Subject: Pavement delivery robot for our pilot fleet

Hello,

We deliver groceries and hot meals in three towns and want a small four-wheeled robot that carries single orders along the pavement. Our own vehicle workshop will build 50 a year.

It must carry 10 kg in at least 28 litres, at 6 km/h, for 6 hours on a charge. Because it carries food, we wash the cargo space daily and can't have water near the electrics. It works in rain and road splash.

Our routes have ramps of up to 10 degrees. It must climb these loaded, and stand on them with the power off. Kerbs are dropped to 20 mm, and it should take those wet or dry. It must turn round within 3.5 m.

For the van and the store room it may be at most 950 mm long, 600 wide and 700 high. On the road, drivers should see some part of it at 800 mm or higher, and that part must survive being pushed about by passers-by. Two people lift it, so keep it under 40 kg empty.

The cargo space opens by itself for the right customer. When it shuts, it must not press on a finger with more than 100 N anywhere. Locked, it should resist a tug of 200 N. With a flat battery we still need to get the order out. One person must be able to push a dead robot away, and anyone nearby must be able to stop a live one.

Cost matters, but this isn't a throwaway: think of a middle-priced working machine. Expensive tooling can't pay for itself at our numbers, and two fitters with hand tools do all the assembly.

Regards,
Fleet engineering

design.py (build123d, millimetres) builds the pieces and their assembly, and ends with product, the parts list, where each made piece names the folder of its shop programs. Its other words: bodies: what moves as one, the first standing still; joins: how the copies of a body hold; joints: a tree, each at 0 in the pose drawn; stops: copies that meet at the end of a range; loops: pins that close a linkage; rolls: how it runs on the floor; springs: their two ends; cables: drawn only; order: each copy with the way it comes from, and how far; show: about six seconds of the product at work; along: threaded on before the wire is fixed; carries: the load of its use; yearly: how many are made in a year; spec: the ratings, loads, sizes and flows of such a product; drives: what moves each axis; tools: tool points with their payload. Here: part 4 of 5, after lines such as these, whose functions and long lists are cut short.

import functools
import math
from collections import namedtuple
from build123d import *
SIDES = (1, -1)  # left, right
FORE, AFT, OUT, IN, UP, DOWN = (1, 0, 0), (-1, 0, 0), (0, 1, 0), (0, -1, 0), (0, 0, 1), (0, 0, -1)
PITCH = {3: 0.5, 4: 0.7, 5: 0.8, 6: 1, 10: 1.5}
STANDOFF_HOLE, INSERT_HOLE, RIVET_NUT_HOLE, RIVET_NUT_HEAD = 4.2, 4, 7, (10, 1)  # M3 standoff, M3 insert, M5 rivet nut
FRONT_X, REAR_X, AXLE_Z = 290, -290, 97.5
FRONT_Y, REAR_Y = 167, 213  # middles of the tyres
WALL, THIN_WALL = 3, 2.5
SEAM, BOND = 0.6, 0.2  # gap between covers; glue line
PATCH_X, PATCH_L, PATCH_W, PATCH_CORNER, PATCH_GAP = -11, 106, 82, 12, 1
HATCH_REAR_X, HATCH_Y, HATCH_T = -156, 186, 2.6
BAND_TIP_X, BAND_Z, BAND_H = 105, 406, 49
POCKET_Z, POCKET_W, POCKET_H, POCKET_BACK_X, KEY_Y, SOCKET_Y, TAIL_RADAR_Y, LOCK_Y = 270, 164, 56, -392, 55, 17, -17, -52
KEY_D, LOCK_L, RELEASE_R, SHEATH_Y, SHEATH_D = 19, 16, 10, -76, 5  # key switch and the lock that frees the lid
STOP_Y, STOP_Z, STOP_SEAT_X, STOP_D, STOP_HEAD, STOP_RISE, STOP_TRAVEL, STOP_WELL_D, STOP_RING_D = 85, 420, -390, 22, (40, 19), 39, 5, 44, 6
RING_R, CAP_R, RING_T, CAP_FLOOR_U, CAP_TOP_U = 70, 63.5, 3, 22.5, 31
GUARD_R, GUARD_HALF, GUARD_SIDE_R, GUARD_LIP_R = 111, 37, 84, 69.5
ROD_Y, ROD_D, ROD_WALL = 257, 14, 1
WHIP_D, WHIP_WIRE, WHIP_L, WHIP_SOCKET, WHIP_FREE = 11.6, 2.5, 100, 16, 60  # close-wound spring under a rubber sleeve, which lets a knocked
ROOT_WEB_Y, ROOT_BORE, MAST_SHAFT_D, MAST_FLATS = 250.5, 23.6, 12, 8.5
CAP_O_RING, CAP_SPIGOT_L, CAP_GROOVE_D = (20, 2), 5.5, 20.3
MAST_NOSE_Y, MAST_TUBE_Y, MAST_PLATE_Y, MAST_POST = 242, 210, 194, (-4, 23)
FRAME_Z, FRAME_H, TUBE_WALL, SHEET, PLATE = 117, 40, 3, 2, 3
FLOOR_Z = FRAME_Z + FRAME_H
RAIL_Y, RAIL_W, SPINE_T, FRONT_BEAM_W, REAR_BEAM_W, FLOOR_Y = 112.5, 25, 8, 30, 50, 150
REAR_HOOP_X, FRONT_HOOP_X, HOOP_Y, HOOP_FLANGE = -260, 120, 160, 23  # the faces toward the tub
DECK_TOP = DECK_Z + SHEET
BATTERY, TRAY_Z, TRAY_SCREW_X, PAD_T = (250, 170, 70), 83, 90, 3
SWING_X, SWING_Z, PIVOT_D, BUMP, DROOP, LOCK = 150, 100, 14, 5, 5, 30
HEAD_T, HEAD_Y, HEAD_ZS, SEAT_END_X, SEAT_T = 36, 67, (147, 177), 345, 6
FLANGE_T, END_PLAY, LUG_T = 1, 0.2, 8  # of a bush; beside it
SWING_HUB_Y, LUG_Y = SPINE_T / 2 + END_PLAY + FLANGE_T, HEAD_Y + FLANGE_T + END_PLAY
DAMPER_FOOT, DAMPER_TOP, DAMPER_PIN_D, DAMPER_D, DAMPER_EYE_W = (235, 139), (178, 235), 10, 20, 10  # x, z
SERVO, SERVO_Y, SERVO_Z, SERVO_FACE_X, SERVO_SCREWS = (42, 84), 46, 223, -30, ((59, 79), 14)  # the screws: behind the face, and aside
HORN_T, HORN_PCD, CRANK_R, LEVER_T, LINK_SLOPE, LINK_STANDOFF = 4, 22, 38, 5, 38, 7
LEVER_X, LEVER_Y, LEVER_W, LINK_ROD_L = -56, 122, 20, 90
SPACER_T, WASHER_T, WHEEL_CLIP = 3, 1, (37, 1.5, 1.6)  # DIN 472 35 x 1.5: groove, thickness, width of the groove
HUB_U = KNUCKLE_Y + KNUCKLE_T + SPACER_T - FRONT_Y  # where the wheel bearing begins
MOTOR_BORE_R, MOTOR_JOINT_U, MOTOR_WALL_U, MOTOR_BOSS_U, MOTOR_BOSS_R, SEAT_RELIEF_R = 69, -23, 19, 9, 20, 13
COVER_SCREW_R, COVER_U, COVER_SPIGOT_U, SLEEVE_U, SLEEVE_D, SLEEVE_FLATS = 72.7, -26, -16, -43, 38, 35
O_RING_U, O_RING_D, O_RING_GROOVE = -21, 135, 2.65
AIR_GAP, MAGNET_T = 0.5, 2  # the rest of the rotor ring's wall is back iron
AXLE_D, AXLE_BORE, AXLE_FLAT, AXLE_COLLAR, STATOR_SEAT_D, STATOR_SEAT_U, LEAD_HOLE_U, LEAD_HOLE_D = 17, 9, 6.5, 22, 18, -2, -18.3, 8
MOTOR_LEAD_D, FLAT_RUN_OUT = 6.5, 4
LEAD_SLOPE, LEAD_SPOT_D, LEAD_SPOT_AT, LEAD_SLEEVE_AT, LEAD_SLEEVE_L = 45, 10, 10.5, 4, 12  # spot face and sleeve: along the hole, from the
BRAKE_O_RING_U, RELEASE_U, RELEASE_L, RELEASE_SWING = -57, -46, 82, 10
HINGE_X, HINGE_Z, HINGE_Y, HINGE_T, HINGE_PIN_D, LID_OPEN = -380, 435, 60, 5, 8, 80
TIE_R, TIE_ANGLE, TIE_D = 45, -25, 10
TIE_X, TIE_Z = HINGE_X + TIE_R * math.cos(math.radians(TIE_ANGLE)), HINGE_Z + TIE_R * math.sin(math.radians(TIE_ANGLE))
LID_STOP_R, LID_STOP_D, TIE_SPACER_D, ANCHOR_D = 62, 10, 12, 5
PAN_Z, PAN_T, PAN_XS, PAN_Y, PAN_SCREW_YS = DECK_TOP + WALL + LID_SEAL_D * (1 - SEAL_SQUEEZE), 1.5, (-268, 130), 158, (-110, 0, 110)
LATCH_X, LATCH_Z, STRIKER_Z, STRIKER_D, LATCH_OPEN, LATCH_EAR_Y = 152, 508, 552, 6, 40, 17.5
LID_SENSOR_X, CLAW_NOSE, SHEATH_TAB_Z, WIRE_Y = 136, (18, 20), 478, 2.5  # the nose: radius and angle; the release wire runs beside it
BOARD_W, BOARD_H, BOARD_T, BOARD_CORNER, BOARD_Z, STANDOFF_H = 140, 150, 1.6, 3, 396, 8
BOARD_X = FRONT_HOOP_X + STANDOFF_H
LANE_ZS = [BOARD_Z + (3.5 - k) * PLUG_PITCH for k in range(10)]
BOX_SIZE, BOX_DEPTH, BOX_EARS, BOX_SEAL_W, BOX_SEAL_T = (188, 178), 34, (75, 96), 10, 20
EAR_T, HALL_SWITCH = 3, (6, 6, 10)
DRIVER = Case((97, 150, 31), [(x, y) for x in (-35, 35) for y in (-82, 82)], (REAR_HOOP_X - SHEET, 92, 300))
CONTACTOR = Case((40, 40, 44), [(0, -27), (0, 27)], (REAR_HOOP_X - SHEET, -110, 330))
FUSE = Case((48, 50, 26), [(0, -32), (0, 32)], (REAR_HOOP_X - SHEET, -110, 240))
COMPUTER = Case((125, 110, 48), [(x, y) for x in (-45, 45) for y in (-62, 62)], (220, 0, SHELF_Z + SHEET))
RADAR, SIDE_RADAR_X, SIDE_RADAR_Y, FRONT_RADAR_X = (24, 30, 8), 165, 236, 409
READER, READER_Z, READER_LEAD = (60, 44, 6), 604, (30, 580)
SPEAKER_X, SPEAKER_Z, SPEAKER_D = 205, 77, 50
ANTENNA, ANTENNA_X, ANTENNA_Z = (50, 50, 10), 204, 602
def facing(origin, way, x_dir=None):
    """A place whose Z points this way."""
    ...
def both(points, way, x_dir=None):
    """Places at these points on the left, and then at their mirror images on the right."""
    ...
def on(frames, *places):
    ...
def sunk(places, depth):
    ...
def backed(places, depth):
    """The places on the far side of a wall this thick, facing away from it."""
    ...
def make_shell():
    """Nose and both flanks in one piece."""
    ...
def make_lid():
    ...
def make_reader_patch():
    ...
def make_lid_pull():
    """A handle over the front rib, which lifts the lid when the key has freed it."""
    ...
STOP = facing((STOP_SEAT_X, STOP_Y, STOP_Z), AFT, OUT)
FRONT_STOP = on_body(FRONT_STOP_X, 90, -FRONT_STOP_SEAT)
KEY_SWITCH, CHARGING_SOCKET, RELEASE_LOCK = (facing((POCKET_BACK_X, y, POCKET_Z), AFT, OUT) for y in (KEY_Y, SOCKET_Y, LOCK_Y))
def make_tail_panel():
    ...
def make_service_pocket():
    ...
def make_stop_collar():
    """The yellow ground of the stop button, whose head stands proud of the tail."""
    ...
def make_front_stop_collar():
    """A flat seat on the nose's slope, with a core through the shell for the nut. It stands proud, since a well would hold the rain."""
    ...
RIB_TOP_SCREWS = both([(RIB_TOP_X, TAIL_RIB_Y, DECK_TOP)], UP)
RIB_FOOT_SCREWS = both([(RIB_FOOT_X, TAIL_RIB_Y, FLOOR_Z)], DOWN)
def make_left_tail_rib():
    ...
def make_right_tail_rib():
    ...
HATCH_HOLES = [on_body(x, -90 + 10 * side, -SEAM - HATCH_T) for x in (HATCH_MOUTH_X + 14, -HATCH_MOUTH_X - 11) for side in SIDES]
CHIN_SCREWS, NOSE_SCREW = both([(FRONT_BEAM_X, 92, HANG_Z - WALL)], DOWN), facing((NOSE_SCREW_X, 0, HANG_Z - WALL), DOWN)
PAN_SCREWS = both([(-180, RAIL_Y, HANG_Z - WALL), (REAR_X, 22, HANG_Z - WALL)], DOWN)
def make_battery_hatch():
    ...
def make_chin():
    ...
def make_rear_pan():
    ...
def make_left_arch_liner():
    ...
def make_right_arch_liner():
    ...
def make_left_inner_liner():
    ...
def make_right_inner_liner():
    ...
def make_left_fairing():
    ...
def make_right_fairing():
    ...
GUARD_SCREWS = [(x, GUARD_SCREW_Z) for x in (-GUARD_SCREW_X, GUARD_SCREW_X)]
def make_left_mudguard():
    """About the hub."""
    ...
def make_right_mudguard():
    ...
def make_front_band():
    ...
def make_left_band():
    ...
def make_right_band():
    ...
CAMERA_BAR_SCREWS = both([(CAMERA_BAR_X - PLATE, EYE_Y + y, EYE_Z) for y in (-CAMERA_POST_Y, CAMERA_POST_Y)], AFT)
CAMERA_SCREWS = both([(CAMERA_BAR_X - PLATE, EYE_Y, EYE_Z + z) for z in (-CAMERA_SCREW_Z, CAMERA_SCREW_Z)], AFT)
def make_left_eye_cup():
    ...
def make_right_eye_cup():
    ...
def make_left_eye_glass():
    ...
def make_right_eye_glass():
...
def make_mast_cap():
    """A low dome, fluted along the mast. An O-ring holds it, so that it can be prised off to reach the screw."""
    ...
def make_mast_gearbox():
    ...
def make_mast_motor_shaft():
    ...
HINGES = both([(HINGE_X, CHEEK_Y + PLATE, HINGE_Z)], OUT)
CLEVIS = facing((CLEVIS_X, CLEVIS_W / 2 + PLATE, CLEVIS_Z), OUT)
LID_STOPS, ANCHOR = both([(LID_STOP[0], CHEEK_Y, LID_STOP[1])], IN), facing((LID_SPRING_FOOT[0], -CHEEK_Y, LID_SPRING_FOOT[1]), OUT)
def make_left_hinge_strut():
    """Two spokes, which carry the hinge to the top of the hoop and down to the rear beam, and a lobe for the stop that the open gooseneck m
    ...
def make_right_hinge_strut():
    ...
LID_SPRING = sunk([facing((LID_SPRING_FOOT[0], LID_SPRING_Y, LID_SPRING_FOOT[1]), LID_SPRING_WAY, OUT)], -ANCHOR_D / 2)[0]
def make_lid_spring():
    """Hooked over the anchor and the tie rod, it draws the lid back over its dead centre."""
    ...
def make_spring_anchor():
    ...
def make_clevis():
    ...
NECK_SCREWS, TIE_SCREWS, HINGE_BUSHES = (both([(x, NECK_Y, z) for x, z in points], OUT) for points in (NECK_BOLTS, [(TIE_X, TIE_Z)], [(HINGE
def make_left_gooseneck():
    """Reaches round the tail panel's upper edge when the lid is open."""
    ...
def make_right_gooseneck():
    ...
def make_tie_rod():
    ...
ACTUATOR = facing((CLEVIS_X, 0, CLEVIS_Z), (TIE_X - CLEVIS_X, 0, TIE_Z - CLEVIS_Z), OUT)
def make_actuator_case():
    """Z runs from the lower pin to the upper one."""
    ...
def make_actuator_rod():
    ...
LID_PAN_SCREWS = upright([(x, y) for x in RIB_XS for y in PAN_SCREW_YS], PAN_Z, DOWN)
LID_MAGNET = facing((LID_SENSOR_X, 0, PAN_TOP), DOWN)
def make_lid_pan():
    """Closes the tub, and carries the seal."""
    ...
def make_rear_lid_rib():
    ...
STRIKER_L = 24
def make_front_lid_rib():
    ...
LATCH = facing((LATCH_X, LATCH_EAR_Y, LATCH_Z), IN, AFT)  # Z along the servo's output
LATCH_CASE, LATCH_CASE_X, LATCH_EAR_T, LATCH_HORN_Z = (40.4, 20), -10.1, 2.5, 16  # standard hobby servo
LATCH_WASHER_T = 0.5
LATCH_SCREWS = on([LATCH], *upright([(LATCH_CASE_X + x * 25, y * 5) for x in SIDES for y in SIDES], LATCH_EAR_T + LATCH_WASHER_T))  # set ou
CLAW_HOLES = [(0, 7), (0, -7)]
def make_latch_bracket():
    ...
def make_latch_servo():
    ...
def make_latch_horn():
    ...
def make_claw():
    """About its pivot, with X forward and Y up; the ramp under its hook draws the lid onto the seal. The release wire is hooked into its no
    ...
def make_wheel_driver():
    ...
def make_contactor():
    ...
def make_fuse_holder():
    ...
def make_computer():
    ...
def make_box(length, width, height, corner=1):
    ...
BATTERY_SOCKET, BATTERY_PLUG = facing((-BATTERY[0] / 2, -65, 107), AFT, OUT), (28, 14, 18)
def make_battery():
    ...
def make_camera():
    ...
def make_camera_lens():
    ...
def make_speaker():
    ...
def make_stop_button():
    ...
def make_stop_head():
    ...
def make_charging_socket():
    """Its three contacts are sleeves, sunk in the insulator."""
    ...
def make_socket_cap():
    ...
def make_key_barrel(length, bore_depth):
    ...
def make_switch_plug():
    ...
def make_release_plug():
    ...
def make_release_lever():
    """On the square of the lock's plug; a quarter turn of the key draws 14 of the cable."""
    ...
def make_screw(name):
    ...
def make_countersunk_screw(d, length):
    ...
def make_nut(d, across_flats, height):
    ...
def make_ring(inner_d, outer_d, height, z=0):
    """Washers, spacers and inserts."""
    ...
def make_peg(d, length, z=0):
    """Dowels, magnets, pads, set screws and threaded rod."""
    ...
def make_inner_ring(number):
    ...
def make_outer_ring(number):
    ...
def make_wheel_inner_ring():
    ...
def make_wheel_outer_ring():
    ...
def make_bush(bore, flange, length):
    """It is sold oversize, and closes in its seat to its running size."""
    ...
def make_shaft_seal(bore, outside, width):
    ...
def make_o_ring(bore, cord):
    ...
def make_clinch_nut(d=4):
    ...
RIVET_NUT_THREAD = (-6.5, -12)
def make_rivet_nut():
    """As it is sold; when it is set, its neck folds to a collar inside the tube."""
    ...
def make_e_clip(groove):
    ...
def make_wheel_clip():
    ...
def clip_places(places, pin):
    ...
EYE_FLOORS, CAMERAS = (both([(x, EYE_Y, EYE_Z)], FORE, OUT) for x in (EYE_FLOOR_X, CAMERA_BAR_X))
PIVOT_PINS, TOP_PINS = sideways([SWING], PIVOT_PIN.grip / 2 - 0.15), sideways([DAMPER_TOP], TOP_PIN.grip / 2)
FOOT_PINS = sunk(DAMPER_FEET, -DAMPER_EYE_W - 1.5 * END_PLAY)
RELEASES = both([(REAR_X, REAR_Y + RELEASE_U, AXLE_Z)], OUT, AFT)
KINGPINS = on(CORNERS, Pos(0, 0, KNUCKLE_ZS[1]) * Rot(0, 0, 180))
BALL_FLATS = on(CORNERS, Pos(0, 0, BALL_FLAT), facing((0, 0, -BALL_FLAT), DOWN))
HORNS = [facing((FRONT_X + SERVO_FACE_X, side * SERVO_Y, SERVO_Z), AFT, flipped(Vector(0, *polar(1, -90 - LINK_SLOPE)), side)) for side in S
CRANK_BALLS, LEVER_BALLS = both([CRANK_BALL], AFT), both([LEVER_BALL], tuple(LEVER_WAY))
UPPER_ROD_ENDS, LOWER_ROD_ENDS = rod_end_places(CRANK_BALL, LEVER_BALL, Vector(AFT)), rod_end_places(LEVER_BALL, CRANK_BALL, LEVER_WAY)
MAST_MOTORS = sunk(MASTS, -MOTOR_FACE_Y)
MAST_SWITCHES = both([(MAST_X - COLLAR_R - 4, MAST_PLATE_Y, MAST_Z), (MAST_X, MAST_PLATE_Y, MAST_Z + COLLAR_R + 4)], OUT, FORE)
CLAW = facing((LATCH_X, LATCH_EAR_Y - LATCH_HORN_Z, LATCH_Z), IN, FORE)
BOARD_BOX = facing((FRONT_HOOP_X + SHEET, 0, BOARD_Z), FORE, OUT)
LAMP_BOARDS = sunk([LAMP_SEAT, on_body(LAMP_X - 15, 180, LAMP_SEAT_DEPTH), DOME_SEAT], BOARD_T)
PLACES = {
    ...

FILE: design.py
    "Rib screw": RIB_TOP_SCREWS + RIB_FOOT_SCREWS,
    "Chin screw": CHIN_SCREWS,
    "Nose screw": [NOSE_SCREW],
    "Pan screw": PAN_SCREWS,
    "Hatch insert": sunk(HATCH_HOLES, HATCH_T + BOND),
    "Hatch screw": HATCH_HOLES,
    # Chassis
    "Rail": [Pos(0, side * RAIL_Y, 0) for side in SIDES],
    "Beam sleeve": under_frame(CLAMP_NUTS),
    "Rivet nut": [*RAIL_NUTS, *BEAM_NUTS[0], *BEAM_NUTS[1]],
    "Lug": [Pos(0, side * (LUG_Y + LUG_T / 2), 0) for side in SIDES],
    "Rear hoop nut": backed(DECK_SCREWS[:4], 2 * SHEET) + backed(BRACKET_SCREWS, PLATE + SHEET) + backed(REAR_UNIT_SCREWS, EAR_T + SHEET),
    "Clamp nut": CLAMP_NUTS,
    "Front hoop nut": backed(DECK_SCREWS[4:] + SHELF_SCREWS + LATCH_BRACKET_SCREWS, 2 * SHEET) + backed(BOX_SCREWS, EAR_T + SHEET),
    "Hoop foot nut": backed(HOOP_SCREWS, TUBE_WALL + 2 * SHEET),
    "Hoop screw": HOOP_SCREWS,
    "Cable comb": [facing((x, side * HOOP_Y, sum(LANE_ZS) / len(LANE_ZS)), (side, 0, 0), DOWN) for x in (REAR_HOOP_X - 10, FRONT_HOOP_X + 10) for side in SIDES],
    "Deck nut": backed(SILL_SCREWS, WALL + SHEET),
    "Deck screw": DECK_SCREWS,
    "Shelf nut": backed(COMPUTER_SCREWS, EAR_T + SHEET),
    "Shelf screw": SHELF_SCREWS + SHELF_POST_SCREWS,
    "Skid": [Rot(0, 0, 90 - 90 * side) for side in SIDES],
    "Tray screw": TRAY_SCREWS,
    "Battery pad": [Pos(0, 0, FLOOR_Z - PAD_T)],
    "Lid seal": [Pos(0, 0, PAN_Z)],
    # Rear wheels
    "Motor rim": REAR_WHEELS,
    "Motor cover": REAR_WHEELS,
    "Cover screw": on(REAR_WHEELS, *COVER_SCREWS),
    "Cover O-ring": sunk(REAR_WHEELS, -O_RING_U - O_RING_GROOVE / 2),

    "Axle seal": sunk(REAR_WHEELS, -SLEEVE_U),
    "Rear axle": REAR_WHEELS,
    "Lead sleeve": sunk(on(REAR_WHEELS, LEAD_HOLE), LEAD_SPOT_AT - LEAD_SLEEVE_AT),
    "Stator core": REAR_WHEELS,
    "Stator windings": REAR_WHEELS,
    "Hall board": REAR_WHEELS,
    "Magnet ring": REAR_WHEELS,
    "Encoder ring": sunk(REAR_WHEELS, -MOTOR_JOINT_U),
    "Rim bearing inner ring": sunk(REAR_WHEELS, -MOTOR_BOSS_U),
    "Rim bearing outer ring": sunk(REAR_WHEELS, -MOTOR_BOSS_U),
    "Cover bearing inner ring": sunk(REAR_WHEELS, -COVER_U),
    "Cover bearing outer ring": sunk(REAR_WHEELS, -COVER_U),
    "Brake body": REAR_WHEELS,
    "Brake disc": REAR_WHEELS,
    "Brake lever": RELEASES,
    "Brake O-ring": sunk(REAR_WHEELS, -BRAKE_O_RING_U),
    "Brake seal": REAR_WHEELS,
    "Brake screw": on(REAR_WHEELS, *upright(BRAKE_HOLES, AXLE_END_U, DOWN)),
    "Axle block": REAR_WHEELS,
    "Axle cap": REAR_WHEELS,
    "Clamp screw": on(REAR_WHEELS, *CLAMP_SCREWS),
    "Rear tyre": REAR_WHEELS,
    "Rear reflector ring": sunk(REAR_WHEELS, -CAP_FLOOR_U),
    "Rear hub cap": REAR_WHEELS,
    # Front corners
    "Pivot bush": [both([(SWING_X, y, SWING_Z)], way)[k] for k in range(2) for y, way in ((HEAD_Y, OUT), (SWING_HUB_Y, IN))],
    "Pivot pin": PIVOT_PINS,
    "Pivot clip": clip_places(PIVOT_PINS, PIVOT_PIN),
    "Damper case": DAMPERS,
    "Damper rod": DAMPERS,
    "Bump stop": sunk(DAMPERS, -DAMPER_BOSS[1]),
    "Spring": sunk(DAMPERS, -SPRING_Z),
    "Spring seat": sunk(DAMPERS, -SPRING_Z),
    "Damper top pin": TOP_PINS,
    "Damper foot pin": FOOT_PINS,
    "Damper top clip": clip_places(TOP_PINS, TOP_PIN),
    "Damper foot clip": clip_places(FOOT_PINS, FOOT_PIN),
    "Arm": on(CORNERS, Rot(*ARM_TILT)),
    "Arm pin": ARM_PINS,
    "Kingpin bearing inner ring": sunk(BALL_FLATS, KINGPIN_SEAT_W),
    "Kingpin bearing outer ring": sunk(BALL_FLATS, KINGPIN_SEAT_W),
    "Kingpin sleeve": BALL_FLATS,
    "Knuckle": CORNERS,
    "Kingpin": KINGPINS,
    "Kingpin clip": clip_places(KINGPINS, KINGPIN),
    "Wheel shield": CORNERS,
    "Left knuckle plate": [Pos(CORNERS[0].position)],
    "Right knuckle plate": [Pos(CORNERS[1].position)],
    "Knuckle screw": on(CORNERS, *KNUCKLE_SCREWS),
    "Mudguard screw": both([(FRONT_X + x, FRONT_Y - GUARD_HALF, AXLE_Z + z) for x, z in GUARD_SCREWS], IN),
    "Stub axle": FRONT_WHEELS,
    "Hub spacer": sunk(FRONT_WHEELS, SPACER_T - HUB_U),
    "Wheel bearing inner ring": sunk(FRONT_WHEELS, -HUB_U),
    "Wheel bearing outer ring": sunk(FRONT_WHEELS, -HUB_U),
    "Wheel clip": sunk(FRONT_WHEELS, -CLIP_U - 0.05),
    "Axle washer": sunk(FRONT_WHEELS, -CLIP_U),
    "Axle nut": sunk(FRONT_WHEELS, -CLIP_U - WASHER_T),
    "Front rim": FRONT_WHEELS,
    "Front tyre": FRONT_WHEELS,
    "Front reflector ring": sunk(FRONT_WHEELS, -CAP_FLOOR_U),
    "Front hub cap": FRONT_WHEELS,
    "Steering servo": both([(FRONT_X + SERVO_FACE_X, SERVO_Y, SERVO_Z)], AFT, UP),
    "Steering horn": HORNS,
    "Servo screw": SEAT_SCREWS,
    "Crank": sunk(HORNS, -HORN_T),
    "Crank screw": on(HORNS, *upright(HORN_HOLES, HORN_T + LEVER_T)),
    "Crank ball": on(CRANK_BALLS, Rot(90, 0, 0)),
    "Lever ball": on(LEVER_BALLS, Rot(90, 0, 0)),
    "Crank ball screw": sunk(CRANK_BALLS, -LINK_STANDOFF),
    "Lever ball screw": sunk(LEVER_BALLS, -LINK_STANDOFF),
    "Upper rod end": UPPER_ROD_ENDS,
    "Lower rod end": LOWER_ROD_ENDS,
    "Link rod": sunk(UPPER_ROD_ENDS, ((LEVER_BALL - CRANK_BALL).length - LINK_ROD_L) / 2),
    "Upper link nut": backed(UPPER_ROD_ENDS, ROD_END_L),
    "Lower link nut": backed(LOWER_ROD_ENDS, ROD_END_L),
    # Masts
    "Mast bush": on(MASTS, Pos(0, 0, MAST_BUSH_Y), facing((0, 0, MAST_TUBE_Y), DOWN)),
    "Mast seal": backed(MASTS, -MAST_NOSE_Y),
    "Mast plate": MAST_MOTORS,
    "Mast plate screw": on(MAST_MOTORS, *upright(MAST_POSTS, 0, DOWN)),
    "Mast gearbox": MAST_MOTORS,
    "Mast motor shaft": MAST_MOTORS,
    "Mast motor screw": on(MAST_MOTORS, *upright(MOTOR_HOLES, SHEET)),
    "Mast switch": MAST_SWITCHES,
    "Mast shaft": MASTS,
    "Mast set screw": sunk(on(MASTS, SET_SCREW), 0.5),
    "Mast magnet": sunk(on(MASTS, MAST_MAGNET), 2.1),
    "Mast root": MASTS,
    "Root washer": sunk(MASTS, -ROOT_WEB_Y),
    "Root screw": sunk(MASTS, -ROOT_WEB_Y - 1.2),
    "Mast whip": on(MASTS, WHIP),
    "Whip sleeve": on(MASTS, WHIP),
    "Mast rod": MASTS,
    "Mast tip": on(MASTS, rod_tip()),
    "Mast cap": sunk(MASTS, -ROOT_TOP_Y),
    "Cap O-ring": sunk(MASTS, CAP_SPIGOT_L / 2 - ROOT_TOP_Y),
    # Lid works
    "Strut nut": backed(STRUT_SCREWS, TUBE_WALL + 2 * SHEET + PLATE),
    "Strut screw": STRUT_SCREWS,
    "Bracket screw": BRACKET_SCREWS,
    "Lid stop": LID_STOPS,
    "Lid stop nut": backed(LID_STOPS, PLATE),
    "Anchor nut": backed([ANCHOR], PLATE),
    "Spring anchor": [ANCHOR],
    "Lid spring": [LID_SPRING],
    "Neck screw": NECK_SCREWS,
    "Neck nut": backed(NECK_SCREWS, 2 * HINGE_T),
    "Hinge bush": HINGE_BUSHES,
    "Hinge pin": HINGES,
    "Hinge clip": clip_places(HINGES, HINGE_PIN),
    "Tie rod": [facing((TIE_X, 0, TIE_Z), OUT)],
    "Tie spacer": sunk(TIE_SCREWS, HINGE_T),
    "Tie screw": TIE_SCREWS,
    "Clevis nut": backed(CLEVIS_SCREWS, TUBE_WALL + 2 * SHEET + PLATE),
    "Clevis screw": CLEVIS_SCREWS,
    "Clevis pin": [CLEVIS],
    "Clevis clip": clip_places([CLEVIS], CLEVIS_PIN),
    "Actuator case": [ACTUATOR],
    "Actuator rod": [ACTUATOR],
    "Lid pan screw": LID_PAN_SCREWS,
    "Striker": [facing((LATCH_X, -STRIKER_L / 2, STRIKER_Z), OUT)],
    "Lid magnet": sunk([LID_MAGNET], 2.1),
    "Lid switch": [Pos(LID_SENSOR_X, 0, DECK_TOP)],
    "Latch bracket screw": LATCH_BRACKET_SCREWS,
    "Latch nut": backed(LATCH_SCREWS, LATCH_WASHER_T + LATCH_EAR_T + SHEET),
    "Latch servo": [LATCH],
    "Latch horn": [LATCH],
    "Latch washer": sunk(LATCH_SCREWS, LATCH_WASHER_T),
    "Latch screw": LATCH_SCREWS,
    "Claw": [CLAW],
    "Claw screw": on([CLAW], *upright(CLAW_HOLES, PLATE)),
    # Electrics
    "Battery plug": sunk([BATTERY_SOCKET], BATTERY_PLUG[2] - 4),
    "Fuse holder": [unit_place(FUSE, AFT)],
    "Contactor": [unit_place(CONTACTOR, AFT)],
    "Wheel driver": [unit_place(DRIVER, AFT)],
    "Unit screw": REAR_UNIT_SCREWS,
    "Computer": [unit_place(COMPUTER, UP)],
    "Computer screw": COMPUTER_SCREWS,
    "Standoff": sunk(BOARD_SCREWS, BOARD_T + STANDOFF_H),
    "Control board": [facing((BOARD_X, 0, BOARD_Z), FORE, OUT)],
    "Board screw": BOARD_SCREWS,
    "Board seal": on([BOARD_BOX], *[Pos(0, side * (BOX_SIZE[1] - BOX_SEAL_W) / 2, 0) for side in SIDES]),
    "Left lead comb": [BOARD_BOX],
    "Right lead comb": [BOARD_BOX],
    "Board cover": [BOARD_BOX],
    "Board cover screw": BOX_SCREWS,
    "Lamp board": LAMP_BOARDS,
    "Camera bar screw": CAMERA_BAR_SCREWS,
    "Camera": CAMERAS,
    "Camera lens": CAMERAS,
    "Camera screw": CAMERA_SCREWS,
    "Side radar": both([(SIDE_RADAR_X, SIDE_RADAR_Y, BAND_Z)], IN, FORE),
    "Front radar": [facing((FRONT_RADAR_X, 0, BAND_Z), AFT, OUT)],
    "Tail radar": [facing((POCKET_BACK_X + THIN_WALL, TAIL_RADAR_Y, POCKET_Z), FORE, OUT)],
    "Card reader": [facing((PATCH_X, 0, READER_Z), DOWN, FORE)],
    "Antenna": [facing((ANTENNA_X, 0, ANTENNA_Z), DOWN, FORE)],
    "Speaker": [facing((SPEAKER_X, 0, SPEAKER_Z), DOWN)],
    "Stop button": [STOP, FRONT_STOP],
    "Stop head": [STOP, FRONT_STOP],
    "Stop nut": backed([STOP], WALL) + backed([FRONT_STOP], 2 * WALL),
    "Charging socket": [CHARGING_SOCKET],
    "Socket nut": backed([CHARGING_SOCKET], THIN_WALL),
    "Socket cap": [CHARGING_SOCKET],
    "Key switch": [KEY_SWITCH],
    "Switch plug": [KEY_SWITCH],
    "Release lock": [RELEASE_LOCK],
    "Release plug": [RELEASE_LOCK],
    "Barrel nut": backed([KEY_SWITCH, RELEASE_LOCK], THIN_WALL),
    "Release lever": backed([RELEASE_LOCK * Rot(0, 0, -90)], LOCK_L + 0.2),
    "Release screw": backed([RELEASE_LOCK], LOCK_L + 0.2 + SHEET),
}

SCREWS = {
    "Sill screw": "ISO7380 M4x8",
    "Foot screw": "TAPPING 3.5x13",
    "Rib screw": "TAPPING 3.5x13",
    "Chin screw": "ISO7380 M5x16",
    "Nose screw": "ISO7380 M4x10",
    "Pan screw": "ISO7380 M5x16",
    "Hoop screw": "ISO7380 M5x10",
    "Deck screw": "ISO7380 M4x8",
    "Shelf screw": "ISO7380 M4x8",
    "Tray screw": "ISO7380 M5x16",
    "Cover screw": "ISO7380 M3x8",
    "Brake screw": "ISO4762 M5x55",
    "Clamp screw": "ISO4762 M6x90",
    "Knuckle screw": "ISO4762 M4x16",
    "Mudguard screw": "ISO7380 M4x8",
    "Servo screw": "ISO4762 M4x12",
    "Crank screw": "ISO4762 M3x10",
    "Crank ball screw": "ISO4762 M5x20",
    "Lever ball screw": "ISO4762 M5x20",
    "Mast plate screw": "TAPPING 3.5x13",
    "Mast motor screw": "ISO7380 M3x6",
    "Root screw": "ISO7380 M5x10",
    "Strut screw": "ISO7380 M5x12",
    "Bracket screw": "ISO7380 M4x8",
    "Lid stop": "ISO4762 M6x12",
    "Neck screw": "ISO7380 M5x20",
    "Clevis screw": "ISO7380 M5x12",
    "Lid pan screw": "TAPPING 3.5x13",
    "Latch bracket screw": "ISO7380 M4x8",
    "Latch screw": "ISO7380 M3x8",
    "Claw screw": "ISO7380 M3x6",
    "Unit screw": "ISO7380 M4x8",
    "Computer screw": "ISO7380 M4x8",
    "Board screw": "ISO7380 M3x6",
    "Board cover screw": "ISO7380 M4x8",
    "Camera bar screw": "TAPPING 3.5x13",
    "Camera screw": "ISO7380 M3x8",
    "Release screw": "ISO7380 M4x6",
}

if __name__ == "__main__":
    assembly = Compound(children=[
        Location() * make_shell(),  # Shell-1
        Location() * make_lid(),  # Lid-1
        Location() * make_reader_patch(),  # Reader patch-1
        Location() * make_lid_pull(),  # Lid pull-1
        Location() * make_tail_panel(),  # Tail panel-1
        Location() * make_service_pocket(),  # Service pocket-1
        Location() * make_stop_collar(),  # Stop collar-1
        Location() * make_front_stop_collar(),  # Front stop collar-1
        Location() * make_left_tail_rib(),  # Left tail rib-1
        Location() * make_right_tail_rib(),  # Right tail rib-1
        Location() * make_battery_hatch(),  # Battery hatch-1
        Location() * make_chin(),  # Chin-1
        Location() * make_rear_pan(),  # Rear pan-1
        Location() * make_left_arch_liner(),  # Left arch liner-1
        Location() * make_right_arch_liner(),  # Right arch liner-1
        Location() * make_left_inner_liner(),  # Left inner liner-1
        Location() * make_right_inner_liner(),  # Right inner liner-1
        Location() * make_left_fairing(),  # Left fairing-1
        Location() * make_right_fairing(),  # Right fairing-1
        *[place * make_left_mudguard() for place in PLACES["Left mudguard"]],  # Left mudguard
        *[place * make_right_mudguard() for place in PLACES["Right mudguard"]],  # Right mudguard
        Location() * make_front_band(),  # Front band-1
        Location() * make_left_band(),  # Left band-1
        Location() * make_right_band(),  # Right band-1
        Location() * make_left_eye_cup(),  # Left eye cup-1
        Location() * make_right_eye_cup(),  # Right eye cup-1
        Location() * make_left_eye_glass(),  # Left eye glass-1
        Location() * make_right_eye_glass(),  # Right eye glass-1
        *[place * make_lens_ring() for place in PLACES["Lens ring"]],  # Lens ring
        *[place * make_lens_hood() for place in PLACES["Lens hood"]],  # Lens hood
        Location() * make_left_tail_lamp(),  # Left tail lamp-1
        Location() * make_right_tail_lamp(),  # Right tail lamp-1
        Location() * make_beacon_dome(),  # Beacon dome-1
        Location() * make_left_sill(),  # Left sill-1
        Location() * make_right_sill(),  # Right sill-1
        Location() * make_front_gutter(),  # Front gutter-1
        *[place * make_shell_foot() for place in PLACES["Shell foot"]],  # Shell foot
        *[place * make_screw(SCREWS["Sill screw"]) for place in PLACES["Sill screw"]],  # Sill screw
        *[place * make_screw(SCREWS["Foot screw"]) for place in PLACES["Foot screw"]],  # Foot screw
        *[place * make_screw(SCREWS["Rib screw"]) for place in PLACES["Rib screw"]],  # Rib screw
        *[place * make_screw(SCREWS["Chin screw"]) for place in PLACES["Chin screw"]],  # Chin screw
        *[place * make_screw(SCREWS["Nose screw"]) for place in PLACES["Nose screw"]],  # Nose screw
        *[place * make_screw(SCREWS["Pan screw"]) for place in PLACES["Pan screw"]],  # Pan screw
        *[place * make_ring(3, INSERT_HOLE, 6, -6) for place in PLACES["Hatch insert"]],  # Hatch insert
        *[place * make_countersunk_screw(3, 10) for place in PLACES["Hatch screw"]],  # Hatch screw
        Location() * make_rear_beam(),  # Rear beam-1
        *[place * make_rail() for place in PLACES["Rail"]],  # Rail
        Location() * make_front_beam(),  # Front beam-1
        Location() * make_spine(),  # Spine-1
        *[place * make_beam_sleeve() for place in PLACES["Beam sleeve"]],  # Beam sleeve
        *[place * make_rivet_nut() for place in PLACES["Rivet nut"]],  # Rivet nut
        *[place * make_lug() for place in PLACES["Lug"]],  # Lug
        Location() * make_floor(),  # Floor-1
        Location() * make_rear_hoop(),  # Rear hoop-1
        *[place * make_clinch_nut() for place in PLACES["Rear hoop nut"]],  # Rear hoop nut
        *[place * make_clinch_nut(6) for place in PLACES["Clamp nut"]],  # Clamp nut
        Location() * make_front_hoop(),  # Front hoop-1
        *[place * make_clinch_nut() for place in PLACES["Front hoop nut"]],  # Front hoop nut
        *[place * make_clinch_nut(5) for place in PLACES["Hoop foot nut"]],  # Hoop foot nut
        *[place * make_screw(SCREWS["Hoop screw"]) for place in PLACES["Hoop screw"]],  # Hoop screw
        *[place * make_cable_comb() for place in PLACES["Cable comb"]],  # Cable comb
        Location() * make_deck(),  # Deck-1
        *[place * make_clinch_nut() for place in PLACES["Deck nut"]],  # Deck nut
        *[place * make_screw(SCREWS["Deck screw"]) for place in PLACES["Deck screw"]],  # Deck screw
        Location() * make_shelf(),  # Shelf-1
        *[place * make_clinch_nut() for place in PLACES["Shelf nut"]],  # Shelf nut
        *[place * make_screw(SCREWS["Shelf screw"]) for place in PLACES["Shelf screw"]],  # Shelf screw
        Location() * make_battery_tray(),  # Battery tray-1
        *[place * make_skid() for place in PLACES["Skid"]],  # Skid
        *[place * make_screw(SCREWS["Tray screw"]) for place in PLACES["Tray screw"]],  # Tray screw
        *[place * make_battery_pad() for place in PLACES["Battery pad"]],  # Battery pad
        Location() * make_tub(),  # Tub-1
        *[place * make_lid_seal() for place in PLACES["Lid seal"]],  # Lid seal
        *[place * make_motor_rim() for place in PLACES["Motor rim"]],  # Motor rim
        *[place * make_motor_cover() for place in PLACES["Motor cover"]],  # Motor cover
        *[place * make_screw(SCREWS["Cover screw"]) for place in PLACES["Cover screw"]],  # Cover screw
        *[place * make_o_ring(O_RING_D, 2) for place in PLACES["Cover O-ring"]],  # Cover O-ring
        *[place * make_shaft_seal(*AXLE_SEAL) for place in PLACES["Axle seal"]],  # Axle seal
        *[place * make_rear_axle() for place in PLACES["Rear axle"]],  # Rear axle
        *[place * make_ring(MOTOR_LEAD_D - 0.1, LEAD_HOLE_D + 0.4, LEAD_SLEEVE_L) for place in PLACES["Lead sleeve"]],  # Lead sleeve
        *[place * make_stator_core() for place in PLACES["Stator core"]],  # Stator core
        *[place * make_stator_windings() for place in PLACES["Stator windings"]],  # Stator windings
        *[place * make_hall_board() for place in PLACES["Hall board"]],  # Hall board
        *[place * make_magnet_ring() for place in PLACES["Magnet ring"]],  # Magnet ring
        *[place * make_ring(2 * STATOR_YOKE_R - 10, 2 * STATOR_YOKE_R + 2, 3) for place in PLACES["Encoder ring"]],  # Encoder ring
        *[place * make_inner_ring("6002") for place in PLACES["Rim bearing inner ring"]],  # Rim bearing inner ring
        *[place * make_outer_ring("6002") for place in PLACES["Rim bearing outer ring"]],  # Rim bearing outer ring
        *[place * make_inner_ring("6003") for place in PLACES["Cover bearing inner ring"]],  # Cover bearing inner ring
        *[place * make_outer_ring("6003") for place in PLACES["Cover bearing outer ring"]],  # Cover bearing outer ring
        *[place * make_brake_body() for place in PLACES["Brake body"]],  # Brake body
        *[place * make_brake_disc() for place in PLACES["Brake disc"]],  # Brake disc
        *[place * make_brake_lever() for place in PLACES["Brake lever"]],  # Brake lever
        *[place * make_o_ring(AXLE_D, 2) for place in PLACES["Brake O-ring"]],  # Brake O-ring
        *[place * make_brake_seal() for place in PLACES["Brake seal"]],  # Brake seal
        *[place * make_screw(SCREWS["Brake screw"]) for place in PLACES["Brake screw"]],  # Brake screw
        *[place * make_axle_block() for place in PLACES["Axle block"]],  # Axle block
        *[place * make_axle_cap() for place in PLACES["Axle cap"]],  # Axle cap
        *[place * make_screw(SCREWS["Clamp screw"]) for place in PLACES["Clamp screw"]],  # Clamp screw
        *[place * make_tyre() for place in PLACES["Rear tyre"]],  # Rear tyre
        *[place * make_reflector_ring() for place in PLACES["Rear reflector ring"]],  # Rear reflector ring
        *[place * make_rear_hub_cap() for place in PLACES["Rear hub cap"]],  # Rear hub cap
        Location() * make_left_swing_arm(),  # Left swing arm-1
        Location() * make_right_swing_arm(),  # Right swing arm-1
        *[place * make_bush(PIVOT_D, 22, 12) for place in PLACES["Pivot bush"]],  # Pivot bush
        *[place * make_pivot_pin() for place in PLACES["Pivot pin"]],  # Pivot pin
        *[place * make_e_clip(10) for place in PLACES["Pivot clip"]],  # Pivot clip
        *[place * make_damper_case() for place in PLACES["Damper case"]],  # Damper case
        *[place * make_damper_rod() for place in PLACES["Damper rod"]],  # Damper rod
        *[place * make_bump_stop() for place in PLACES["Bump stop"]],  # Bump stop
        *[place * make_spring() for place in PLACES["Spring"]],  # Spring
        *[place * make_spring_seat() for place in PLACES["Spring seat"]],  # Spring seat
        *[place * make_damper_top_pin() for place in PLACES["Damper top pin"]],  # Damper top pin
        *[place * make_damper_foot_pin() for place in PLACES["Damper foot pin"]],  # Damper foot pin
        *[place * make_e_clip(8) for place in PLACES["Damper top clip"]],  # Damper top clip
        *[place * make_e_clip(8) for place in PLACES["Damper foot clip"]],  # Damper foot clip
        *[place * make_arm() for place in PLACES["Arm"]],  # Arm
        *[place * make_ring(3, 5, HEAD_T, -HEAD_T) for place in PLACES["Arm pin"]],  # Arm pin
        *[place * make_inner_ring("6801") for place in PLACES["Kingpin bearing inner ring"]],  # Kingpin bearing inner ring
        *[place * make_outer_ring("6801") for place in PLACES["Kingpin bearing outer ring"]],  # Kingpin bearing outer ring
        *[place * make_kingpin_sleeve() for place in PLACES["Kingpin sleeve"]],  # Kingpin sleeve
        *[place * make_knuckle() for place in PLACES["Knuckle"]],  # Knuckle
        *[place * make_kingpin() for place in PLACES["Kingpin"]],  # Kingpin
        *[place * make_e_clip(8) for place in PLACES["Kingpin clip"]],  # Kingpin clip
        *[place * make_wheel_shield() for place in PLACES["Wheel shield"]],  # Wheel shield
        *[place * make_left_knuckle_plate() for place in PLACES["Left knuckle plate"]],  # Left knuckle plate
        *[place * make_right_knuckle_plate() for place in PLACES["Right knuckle plate"]],  # Right knuckle plate
        *[place * make_screw(SCREWS["Knuckle screw"]) for place in PLACES["Knuckle screw"]],  # Knuckle screw
        *[place * make_screw(SCREWS["Mudguard screw"]) for place in PLACES["Mudguard screw"]],  # Mudguard screw
        *[place * make_stub_axle() for place in PLACES["Stub axle"]],  # Stub axle
        *[place * make_ring(2 * STUB_R + 0.06, 21, SPACER_T) for place in PLACES["Hub spacer"]],  # Hub spacer
        *[place * make_wheel_inner_ring() for place in PLACES["Wheel bearing inner ring"]],  # Wheel bearing inner ring
        *[place * make_wheel_outer_ring() for place in PLACES["Wheel bearing outer ring"]],  # Wheel bearing outer ring
        *[place * make_wheel_clip() for place in PLACES["Wheel clip"]],  # Wheel clip
        *[place * make_ring(12.1, 18, WASHER_T) for place in PLACES["Axle washer"]],  # Axle washer
        *[place * make_nut(12, 18, 6) for place in PLACES["Axle nut"]],  # Axle nut
        *[place * make_front_rim() for place in PLACES["Front rim"]],  # Front rim
        *[place * make_tyre() for place in PLACES["Front tyre"]],  # Front tyre
        *[place * make_reflector_ring() for place in PLACES["Front reflector ring"]],  # Front reflector ring
        *[place * make_front_hub_cap() for place in PLACES["Front hub cap"]],  # Front hub cap
        *[place * make_steering_servo() for place in PLACES["Steering servo"]],  # Steering servo
        *[place * make_steering_horn() for place in PLACES["Steering horn"]],  # Steering horn
        *[place * make_screw(SCREWS["Servo screw"]) for place in PLACES["Servo screw"]],  # Servo screw
        *[place * make_crank() for place in PLACES["Crank"]],  # Crank
        *[place * make_screw(SCREWS["Crank screw"]) for place in PLACES["Crank screw"]],  # Crank screw
        *[place * make_rod_end_ball() for place in PLACES["Crank ball"]],  # Crank ball
        *[place * make_rod_end_ball() for place in PLACES["Lever ball"]],  # Lever ball
        *[place * make_screw(SCREWS["Crank ball screw"]) for place in PLACES["Crank ball screw"]],  # Crank ball screw
        *[place * make_screw(SCREWS["Lever ball screw"]) for place in PLACES["Lever ball screw"]],  # Lever ball screw
        *[place * make_rod_end() for place in PLACES["Upper rod end"]],  # Upper rod end
        *[place * make_rod_end() for place in PLACES["Lower rod end"]],  # Lower rod end
        *[place * make_peg(5, LINK_ROD_L, -LINK_ROD_L) for place in PLACES["Link rod"]],  # Link rod
        *[place * make_nut(5, 8, 4.7) for place in PLACES["Upper link nut"]],  # Upper link nut
        *[place * make_nut(5, 8, 4.7) for place in PLACES["Lower link nut"]],  # Lower link nut
        Location() * make_left_mast_housing(),  # Left mast housing-1
        Location() * make_right_mast_housing(),  # Right mast housing-1
        *[place * make_bush(MAST_SHAFT_D, 20, 9) for place in PLACES["Mast bush"]],  # Mast bush
        *[place * make_shaft_seal(*MAST_SEAL) for place in PLACES["Mast seal"]],  # Mast seal
        *[place * make_mast_plate() for place in PLACES["Mast plate"]],  # Mast plate
        *[place * make_screw(SCREWS["Mast plate screw"]) for place in PLACES["Mast plate screw"]],  # Mast plate screw
        *[place * make_mast_gearbox() for place in PLACES["Mast gearbox"]],  # Mast gearbox
        *[place * make_mast_motor_shaft() for place in PLACES["Mast motor shaft"]],  # Mast motor shaft
        *[place * make_screw(SCREWS["Mast motor screw"]) for place in PLACES["Mast motor screw"]],  # Mast motor screw
        *[place * make_box(*HALL_SWITCH) for place in PLACES["Mast switch"]],  # Mast switch
        *[place * make_mast_shaft() for place in PLACES["Mast shaft"]],  # Mast shaft
        *[place * make_peg(4, 6, -6) for place in PLACES["Mast set screw"]],  # Mast set screw
        *[place * make_peg(4, 2) for place in PLACES["Mast magnet"]],  # Mast magnet
        *[place * make_mast_root() for place in PLACES["Mast root"]],  # Mast root

        *[place * make_ring(5.3, 15, 1.2) for place in PLACES["Root washer"]],  # Root washer
        *[place * make_screw(SCREWS["Root screw"]) for place in PLACES["Root screw"]],  # Root screw
        *[place * make_ring(WHIP_D - 2 * WHIP_WIRE, WHIP_D, WHIP_L, -WHIP_SOCKET) for place in PLACES["Mast whip"]],  # Mast whip
        *[place * make_ring(ROD_BORE, ROD_D, WHIP_FREE) for place in PLACES["Whip sleeve"]],  # Whip sleeve
        *[place * make_mast_rod() for place in PLACES["Mast rod"]],  # Mast rod
        *[place * make_mast_tip() for place in PLACES["Mast tip"]],  # Mast tip
        *[place * make_mast_cap() for place in PLACES["Mast cap"]],  # Mast cap
        *[place * make_o_ring(*CAP_O_RING) for place in PLACES["Cap O-ring"]],  # Cap O-ring
        Location() * make_left_hinge_strut(),  # Left hinge strut-1
        Location() * make_right_hinge_strut(),  # Right hinge strut-1
        *[place * make_clinch_nut(5) for place in PLACES["Strut nut"]],  # Strut nut
        *[place * make_screw(SCREWS["Strut screw"]) for place in PLACES["Strut screw"]],  # Strut screw
        *[place * make_screw(SCREWS["Bracket screw"]) for place in PLACES["Bracket screw"]],  # Bracket screw
        *[place * make_screw(SCREWS["Lid stop"]) for place in PLACES["Lid stop"]],  # Lid stop
        *[place * make_nut(6, 10, 7) for place in PLACES["Lid stop nut"]],  # Lid stop nut
        *[place * make_clinch_nut(5) for place in PLACES["Anchor nut"]],  # Anchor nut
        *[place * make_spring_anchor() for place in PLACES["Spring anchor"]],  # Spring anchor
        *[place * make_lid_spring() for place in PLACES["Lid spring"]],  # Lid spring
        Location() * make_left_gooseneck(),  # Left gooseneck-1
        Location() * make_right_gooseneck(),  # Right gooseneck-1
        *[place * make_screw(SCREWS["Neck screw"]) for place in PLACES["Neck screw"]],  # Neck screw
        *[place * make_nut(5, 8, 6.2) for place in PLACES["Neck nut"]],  # Neck nut
        *[place * make_bush(HINGE_PIN_D, 15, 5.5) for place in PLACES["Hinge bush"]],  # Hinge bush
        *[place * make_hinge_pin() for place in PLACES["Hinge pin"]],  # Hinge pin
        *[place * make_e_clip(6) for place in PLACES["Hinge clip"]],  # Hinge clip
        *[place * make_tie_rod() for place in PLACES["Tie rod"]],  # Tie rod
        *[place * make_ring(TIE_D + 0.2, TIE_SPACER_D, 52, -52) for place in PLACES["Tie spacer"]],  # Tie spacer
        *[place * make_countersunk_screw(5, 16) for place in PLACES["Tie screw"]],  # Tie screw
        Location() * make_clevis(),  # Clevis-1
        *[place * make_clinch_nut(5) for place in PLACES["Clevis nut"]],  # Clevis nut
        *[place * make_screw(SCREWS["Clevis screw"]) for place in PLACES["Clevis screw"]],  # Clevis screw
        *[place * make_clevis_pin() for place in PLACES["Clevis pin"]],  # Clevis pin
        *[place * make_e_clip(6) for place in PLACES["Clevis clip"]],  # Clevis clip
        *[place * make_actuator_case() for place in PLACES["Actuator case"]],  # Actuator case
        *[place * make_actuator_rod() for place in PLACES["Actuator rod"]],  # Actuator rod
        Location() * make_rear_lid_rib(),  # Rear lid rib-1
        Location() * make_front_lid_rib(),  # Front lid rib-1
        Location() * make_lid_pan(),  # Lid pan-1
        *[place * make_screw(SCREWS["Lid pan screw"]) for place in PLACES["Lid pan screw"]],  # Lid pan screw
        *[place * make_peg(STRIKER_D, STRIKER_L) for place in PLACES["Striker"]],  # Striker
        *[place * make_peg(4, 2) for place in PLACES["Lid magnet"]],  # Lid magnet
        *[place * make_box(*HALL_SWITCH) for place in PLACES["Lid switch"]],  # Lid switch
        Location() * make_latch_bracket(),  # Latch bracket-1
        *[place * make_screw(SCREWS["Latch bracket screw"]) for place in PLACES["Latch bracket screw"]],  # Latch bracket screw
        *[place * make_clinch_nut(3) for place in PLACES["Latch nut"]],  # Latch nut
        *[place * make_latch_servo() for place in PLACES["Latch servo"]],  # Latch servo
        *[place * make_latch_horn() for place in PLACES["Latch horn"]],  # Latch horn
        *[place * make_ring(3.2, 7, LATCH_WASHER_T) for place in PLACES["Latch washer"]],  # Latch washer
        *[place * make_screw(SCREWS["Latch screw"]) for place in PLACES["Latch screw"]],  # Latch screw
        *[place * make_claw() for place in PLACES["Claw"]],  # Claw
        *[place * make_screw(SCREWS["Claw screw"]) for place in PLACES["Claw screw"]],  # Claw screw
        Location() * make_battery(),  # Battery-1
        *[place * make_box(*BATTERY_PLUG, 4) for place in PLACES["Battery plug"]],  # Battery plug
        *[place * make_fuse_holder() for place in PLACES["Fuse holder"]],  # Fuse holder
        *[place * make_contactor() for place in PLACES["Contactor"]],  # Contactor
        *[place * make_wheel_driver() for place in PLACES["Wheel driver"]],  # Wheel driver
        *[place * make_screw(SCREWS["Unit screw"]) for place in PLACES["Unit screw"]],  # Unit screw
        *[place * make_computer() for place in PLACES["Computer"]],  # Computer
        *[place * make_screw(SCREWS["Computer screw"]) for place in PLACES["Computer screw"]],  # Computer screw
        *[place * make_ring(3, STANDOFF_HOLE, STANDOFF_H) for place in PLACES["Standoff"]],  # Standoff
        *[place * make_control_board() for place in PLACES["Control board"]],  # Control board
        *[place * make_screw(SCREWS["Board screw"]) for place in PLACES["Board screw"]],  # Board screw
        *[place * make_board_seal() for place in PLACES["Board seal"]],  # Board seal
        *[place * make_left_lead_comb() for place in PLACES["Left lead comb"]],  # Left lead comb
        *[place * make_right_lead_comb() for place in PLACES["Right lead comb"]],  # Right lead comb
        *[place * make_board_cover() for place in PLACES["Board cover"]],  # Board cover
        *[place * make_screw(SCREWS["Board cover screw"]) for place in PLACES["Board cover screw"]],  # Board cover screw
        *[place * make_lamp_board() for place in PLACES["Lamp board"]],  # Lamp board
        Location() * make_camera_bar(),  # Camera bar-1
        *[place * make_screw(SCREWS["Camera bar screw"]) for place in PLACES["Camera bar screw"]],  # Camera bar screw
        *[place * make_camera() for place in PLACES["Camera"]],  # Camera
        *[place * make_camera_lens() for place in PLACES["Camera lens"]],  # Camera lens
        *[place * make_screw(SCREWS["Camera screw"]) for place in PLACES["Camera screw"]],  # Camera screw
        *[place * make_box(*RADAR) for place in PLACES["Side radar"]],  # Side radar
        *[place * make_box(*RADAR) for place in PLACES["Front radar"]],  # Front radar
        *[place * make_box(*RADAR) for place in PLACES["Tail radar"]],  # Tail radar
        *[place * make_box(*READER) for place in PLACES["Card reader"]],  # Card reader
        *[place * make_box(*ANTENNA, 4) for place in PLACES["Antenna"]],  # Antenna
        *[place * make_speaker() for place in PLACES["Speaker"]],  # Speaker
        *[place * make_stop_button() for place in PLACES["Stop button"]],  # Stop button
        *[place * make_stop_head() for place in PLACES["Stop head"]],  # Stop head
        *[place * make_ring(STOP_D, 29, 6) for place in PLACES["Stop nut"]],  # Stop nut
        *[place * make_charging_socket() for place in PLACES["Charging socket"]],  # Charging socket
        *[place * make_nut(16, 19, 3) for place in PLACES["Socket nut"]],  # Socket nut
        *[place * make_socket_cap() for place in PLACES["Socket cap"]],  # Socket cap
        *[place * make_key_barrel(28, LOCK_L + 0.2) for place in PLACES["Key switch"]],  # Key switch
        *[place * make_switch_plug() for place in PLACES["Switch plug"]],  # Switch plug
        *[place * make_key_barrel(LOCK_L, LOCK_L) for place in PLACES["Release lock"]],  # Release lock
        *[place * make_release_plug() for place in PLACES["Release plug"]],  # Release plug
        *[place * make_nut(KEY_D, 22, 3) for place in PLACES["Barrel nut"]],  # Barrel nut
        *[place * make_release_lever() for place in PLACES["Release lever"]],  # Release lever
        *[place * make_screw(SCREWS["Release screw"]) for place in PLACES["Release screw"]],  # Release screw
    ])


# ======== The product

WHITE, GREY, LIGHT_GREY, DARK_GREY = "#e4e4e4 paint", "#888888 paint", "#9e9e9e paint", "#555555 paint"
BLACK, RAW, TINTED, AMBER, YELLOW, TYRE_BLACK = "#262626 plastic", "#d0d0cc plastic", "#8a8a8a plastic", "#e89a00 plastic", "#f5b020 plastic", "#222222 rubber"
ALLOY, SHEET_ALLOY, STEEL, STAINLESS = "aluminium 6061-T6", "aluminium 5052-H32", "mild steel S235", "stainless steel 303"
HUB_MOTOR = "frameless hub motor stator 126 x 22, 27 slots, 24 V, 5 N m at 5 A, 12 N m at peak, with Hall and encoder board"
BRAKE = "thin enclosed spring-applied brake 8 N m, 24 V 0.5 A, 94 x 27, IP65, with latching hand release"
DAMPER = "oil damper for a coil spring, 400 N s/m, stroke 16, threaded rod end, with bushed eyes and polyurethane bump stop"
WHEEL_BEARING = "sealed double-row angular-contact ball bearing 3202, 15 x 35 x 15.9, 5.8 kN static"
STEERING_SERVO = "sealed servo actuator 24 V 1.5 A, 5.1 N m, 9 N m at peak, 300:1, absolute encoder, 42 x 42 x 84"
BALL_JOINT = "high-misalignment rod end, M5 female, ball 14 wide, tilt 25 degrees"
BUSH_12 = "flanged plain bush 12 x 14 x 9, flange 20, plastic"
MAST_MOTOR = "sealed self-locking worm gearmotor 24 V 0.15 A, 1.5 N m at 5 rpm, 6 mm D-shaft"
LID_ACTUATOR = "electric linear actuator 24 V 1 A, 200 N, 20 mm/s, stroke 70, self-locking gear, steep spindle on a slip clutch that gives way at 350 N, push only with safety nut, with position potentiometer on the spindle, IP65"
LATCH_SERVO = "waterproof servo 5 V, metal gears, 1 N m, standard size, with round metal horn"
HALL = "Hall switch 5 V, potted"
CAMERA_MODULE = "sealed global-shutter camera 5 V 1.5 W, USB, with wide-angle lens"
RADAR_MODULE = "potted radar range sensor 60 GHz, 5 V 0.5 W"
STOP_BUTTON = "emergency stop button 22 mm, 40 mm head, twist release, 2 NC, 5 A, IP65"
POWER_KEY = "key switch M19, off and on, 1 NO, 24 V 1 A, IP65"
CAM_LOCK = "cam lock 19 x 16, quarter turn, IP65, keyed alike with the key switch"


def made(material, finish, folder=None, **more):
    return {"folder": folder, "material": material, "finish": finish, **more}


def standard(name):
    return {"bought": name}


def bought(name, material, finish, grams, **more):
    return {"bought": name, "material": material, "finish": finish, "grams": grams, **more}


def thread(d, pitch, z0, z1, male=False):
    return {"male": male, "d": d, "pitch": pitch, "from": [0, 0, z0], "to": [0, 0, z1]}


def xyz(vector):
    return [round(value, 4) + 0.0 for value in vector]


def tapped(bores):
    return [{"male": False, "d": bore.d, "pitch": PITCH[bore.d], "from": xyz(place.position), "to": xyz(sunk([place], bore.depth)[0].position)} for bore in bores for place in bore.places]


PIECES = {
    # Skin
    "Shell": made("PA6", WHITE),
    "Lid": made("ASA", GREY),
    "Reader patch": made("PA12", GREY),
    "Lid pull": made("PA12", DARK_GREY),
    "Tail panel": made("ASA", LIGHT_GREY),
    "Service pocket": made("PA12", LIGHT_GREY),
    "Stop collar": made("PA12", "#f5c400 paint"),
    "Front stop collar": made("PA12", "#f5c400 paint"),
    "Left tail rib": made("PA12", RAW),
    "Right tail rib": made("PA12", RAW),
    "Battery hatch": made("ASA", LIGHT_GREY),
    "Chin": made("PA12", GREY),
    "Rear pan": made("PA12", LIGHT_GREY),
    "Left arch liner": made("PA12", BLACK),
    "Right arch liner": made("PA12", BLACK),
    "Left inner liner": made("PA12", BLACK),
    "Right inner liner": made("PA12", BLACK),
    "Left fairing": made("PA12", WHITE),
    "Right fairing": made("PA12", WHITE),
    "Left mudguard": made("PA12", WHITE),
    "Right mudguard": made("PA12", WHITE),
    "Front band": made("resin", TINTED),
    "Left band": made("resin", TINTED),
    "Right band": made("resin", TINTED),
    "Left eye cup": made("PA12", DARK_GREY),
    "Right eye cup": made("PA12", DARK_GREY),
    "Left eye glass": made("PC", "clear"),
    "Right eye glass": made("PC", "clear"),
    "Lens ring": made(ALLOY, "aluminium"),
    "Lens hood": made("PA12", DARK_GREY),
    "Left tail lamp": made("resin", AMBER),
    "Right tail lamp": made("resin", AMBER),
    "Beacon dome": made("resin", AMBER),
    "Left sill": made("PA12", RAW),
    "Right sill": made("PA12", RAW),
    "Front gutter": made("PA12", RAW),
    "Shell foot": made("PA12", RAW),
    "Hatch insert": standard("INSERT M3x6"),
    "Hatch screw": standard("ISO10642 M3x10"),
    # Chassis
    "Rear beam": made(ALLOY, "aluminium"),
    "Rail": made(ALLOY, "aluminium"),
    "Front beam": made(ALLOY, "aluminium"),
    "Spine": made(ALLOY, "aluminium"),
    "Beam sleeve": made(ALLOY, "aluminium"),
    "Rivet nut": bought("blind rivet nut M5, flat head, sheet 0.5-3, steel", "steel", "zinc steel", 2, threads=[thread(5, PITCH[5], *RIVET_NUT_THREAD)]),
    "Lug": made(ALLOY, "aluminium"),
    "Floor": made(SHEET_ALLOY, "aluminium"),
    "Rear hoop": made(SHEET_ALLOY, "aluminium"),
    "Rear hoop nut": standard("CLINCH M4"),
    "Clamp nut": standard("CLINCH M6"),
    "Front hoop": made(SHEET_ALLOY, "aluminium"),
    "Front hoop nut": standard("CLINCH M4"),
    "Hoop foot nut": standard("CLINCH M5"),
    "Cable comb": made("rubber EPDM", "black rubber"),
    "Deck": made(SHEET_ALLOY, "aluminium"),
    "Deck nut": standard("CLINCH M4"),
    "Shelf": made(SHEET_ALLOY, "aluminium"),
    "Shelf nut": standard("CLINCH M4"),
    "Battery tray": made(SHEET_ALLOY, "aluminium"),
    "Skid": made(SHEET_ALLOY, "aluminium"),
    "Battery pad": made("foam", "black foam"),
    "Tub": made("HDPE", "#d8d8d0 plastic"),
    "Lid seal": bought("self-adhesive hollow D-profile 10 x 10, soft EPDM sponge, 14 N/m at 30 per cent, joined to a ring", "foam", "black foam", 22),
    # Rear wheels
    "Motor rim": made(ALLOY, WHITE),
    "Motor cover": made(ALLOY, "aluminium"),
    "Cover O-ring": standard("ORING 135x2"),
    "Axle seal": bought("rotary shaft seal 17 x 30 x 7, type A, nbr", "rubber NBR", "black rubber", 6),
    "Rear axle": made("alloy steel 42CrMo4", "zinc steel"),
    "Lead sleeve": bought("sealing sleeve 6.4 x 8.4 x 12, silicone", "silicone", "black rubber", 0.3),
    "Stator core": bought(HUB_MOTOR, "electrical steel", "steel", 740),
    "Stator windings": bought(HUB_MOTOR, "copper", "copper", 330),
    "Hall board": bought(HUB_MOTOR, "FR4", "green plastic", 8),
    "Magnet ring": bought(f"rotor ring 138 x 22 with 30 magnets N35SH, {MAGNET_T} thick, for the frameless hub motor", "steel", "nickel", 360),
    "Encoder ring": bought("magnetic encoder ring 78 x 90 x 3, 4096 counts a turn", "ferrite", "dark grey plastic", 18),
    "Rim bearing inner ring": standard("BEARING 6002"),
    "Rim bearing outer ring": standard("BEARING 6002"),
    "Cover bearing inner ring": standard("BEARING 6003"),
    "Cover bearing outer ring": standard("BEARING 6003"),
    "Brake body": bought(BRAKE, "steel", "blackened steel", 620, threads=tapped(BRAKE_BORES)),
    "Brake disc": bought(BRAKE, "friction lining", "dark grey plastic", 60),
    "Brake lever": bought(BRAKE, "steel", "zinc steel", 40),
    "Brake O-ring": standard("ORING 17x2"),
    "Brake seal": bought("V-ring VA 45, NBR", "rubber NBR", "black rubber", 4),
    "Axle block": made(ALLOY, "black anodised aluminium"),
    "Axle cap": made(ALLOY, "black anodised aluminium"),
    "Rear tyre": made("rubber", TYRE_BLACK, "tyre"),
    "Rear reflector ring": made("acrylic", YELLOW, "reflector_ring"),
    "Rear hub cap": made("PA12", WHITE),
    # Front corners
    "Left swing arm": made(ALLOY, "black anodised aluminium"),
    "Right swing arm": made(ALLOY, "black anodised aluminium"),
    "Pivot bush": bought("flanged plain bush 14 x 16 x 12, flange 22, plastic", "PA6", "dark grey plastic", 1.1),
    "Pivot pin": made(STAINLESS, "stainless steel"),
    "Pivot clip": standard("DIN6799 10"),
    "Damper case": bought(DAMPER, "aluminium", "black anodised aluminium", 50),
    "Damper rod": bought(DAMPER, "steel", "chrome", 25, threads=[thread(DAMPER_D, 1, *DAMPER_BOSS, male=True)]),
    "Bump stop": bought(DAMPER, "TPU", "black rubber", 1.5),
    "Spring": made("spring steel", "zinc steel"),
    "Spring seat": bought("self-locking spring seat M20 x 1 for the damper", "aluminium", "black anodised aluminium", 5, threads=[thread(DAMPER_D, 1, -4, 3)]),
    "Damper top pin": made(STAINLESS, "stainless steel"),
    "Damper foot pin": made(STAINLESS, "stainless steel"),
    "Damper top clip": standard("DIN6799 8"),
    "Damper foot clip": standard("DIN6799 8"),
    "Arm": made(ALLOY, "#3a3a3a anodised aluminium"),
    "Arm pin": bought("slotted spring pin ISO 8752 5 x 36, heavy duty, 17.54 kN", "spring steel", "oiled spring steel", 3.4),
    "Kingpin bearing inner ring": standard("BEARING 6801"),
    "Kingpin bearing outer ring": standard("BEARING 6801"),
    "Kingpin sleeve": made(STAINLESS, "stainless steel"),
    "Knuckle": made(ALLOY, "black anodised aluminium"),
    "Kingpin": made(STAINLESS, "stainless steel"),
    "Kingpin clip": standard("DIN6799 8"),
    "Wheel shield": made(SHEET_ALLOY, WHITE),
    "Left knuckle plate": made(STEEL, "#3a3a3a paint"),
    "Right knuckle plate": made(STEEL, "#3a3a3a paint"),
    "Stub axle": made(STAINLESS, "stainless steel", threads=[thread(*STUB_THREAD, male=True)]),
    "Hub spacer": bought("spacer ring 15 x 21 x 3", "steel", "steel", 4),
    "Wheel bearing inner ring": bought(WHEEL_BEARING, "bearing steel", "steel", 22),
    "Wheel bearing outer ring": bought(WHEEL_BEARING, "bearing steel", "steel", 44),
    "Wheel clip": bought("bore circlip DIN 472 35 x 1.5, groove 37 x 1.6", "spring steel", "blackened spring steel", 3.3),
    "Axle washer": bought("shim ring DIN 988 12 x 18 x 1", "spring steel", "oiled spring steel", 1.1),
    "Axle nut": standard("ISO4035 M12x1"),
    "Front rim": made(ALLOY, WHITE),
    "Front tyre": made("rubber", TYRE_BLACK, "tyre"),
    "Front reflector ring": made("acrylic", YELLOW, "reflector_ring"),
    "Front hub cap": made("PA12", WHITE),
    "Steering servo": bought(STEERING_SERVO, "aluminium", "black anodised aluminium", 315, threads=tapped(SERVO_BORES)),
    "Steering horn": bought(STEERING_SERVO, "steel", "steel", 25, threads=tapped(HORN_BORES)),
    "Crank": made(STEEL, "zinc steel"),
    "Crank ball": bought(BALL_JOINT, "bearing steel", "chrome", 3.8),
    "Lever ball": bought(BALL_JOINT, "bearing steel", "chrome", 3.8),
    "Upper rod end": bought(BALL_JOINT, "steel", "zinc steel", 12.2, threads=[thread(5, PITCH[5], -ROD_END_L, ROD_END_THREAD - ROD_END_L)]),
    "Lower rod end": bought(BALL_JOINT, "steel", "zinc steel", 12.2, threads=[thread(5, PITCH[5], -ROD_END_L, ROD_END_THREAD - ROD_END_L)]),
    "Link rod": standard("ROD M5x90"),
    "Upper link nut": standard("ISO4032 M5"),
    "Lower link nut": standard("ISO4032 M5"),
    # Masts
    "Left mast housing": made("PA12", BLACK),
    "Right mast housing": made("PA12", BLACK),
    "Mast bush": bought(BUSH_12, "PA6", "dark grey plastic", 0.8),
    "Mast seal": bought("rotary shaft seal 12 x 22 x 7, type A, nbr", "rubber NBR", "black rubber", 3.5),
    "Mast plate": made(SHEET_ALLOY, "aluminium"),
    "Mast gearbox": bought(MAST_MOTOR, "zinc alloy", "zinc alloy", 147, threads=tapped(MOTOR_BORES)),
    "Mast motor shaft": bought(MAST_MOTOR, "steel", "steel", 8.6),
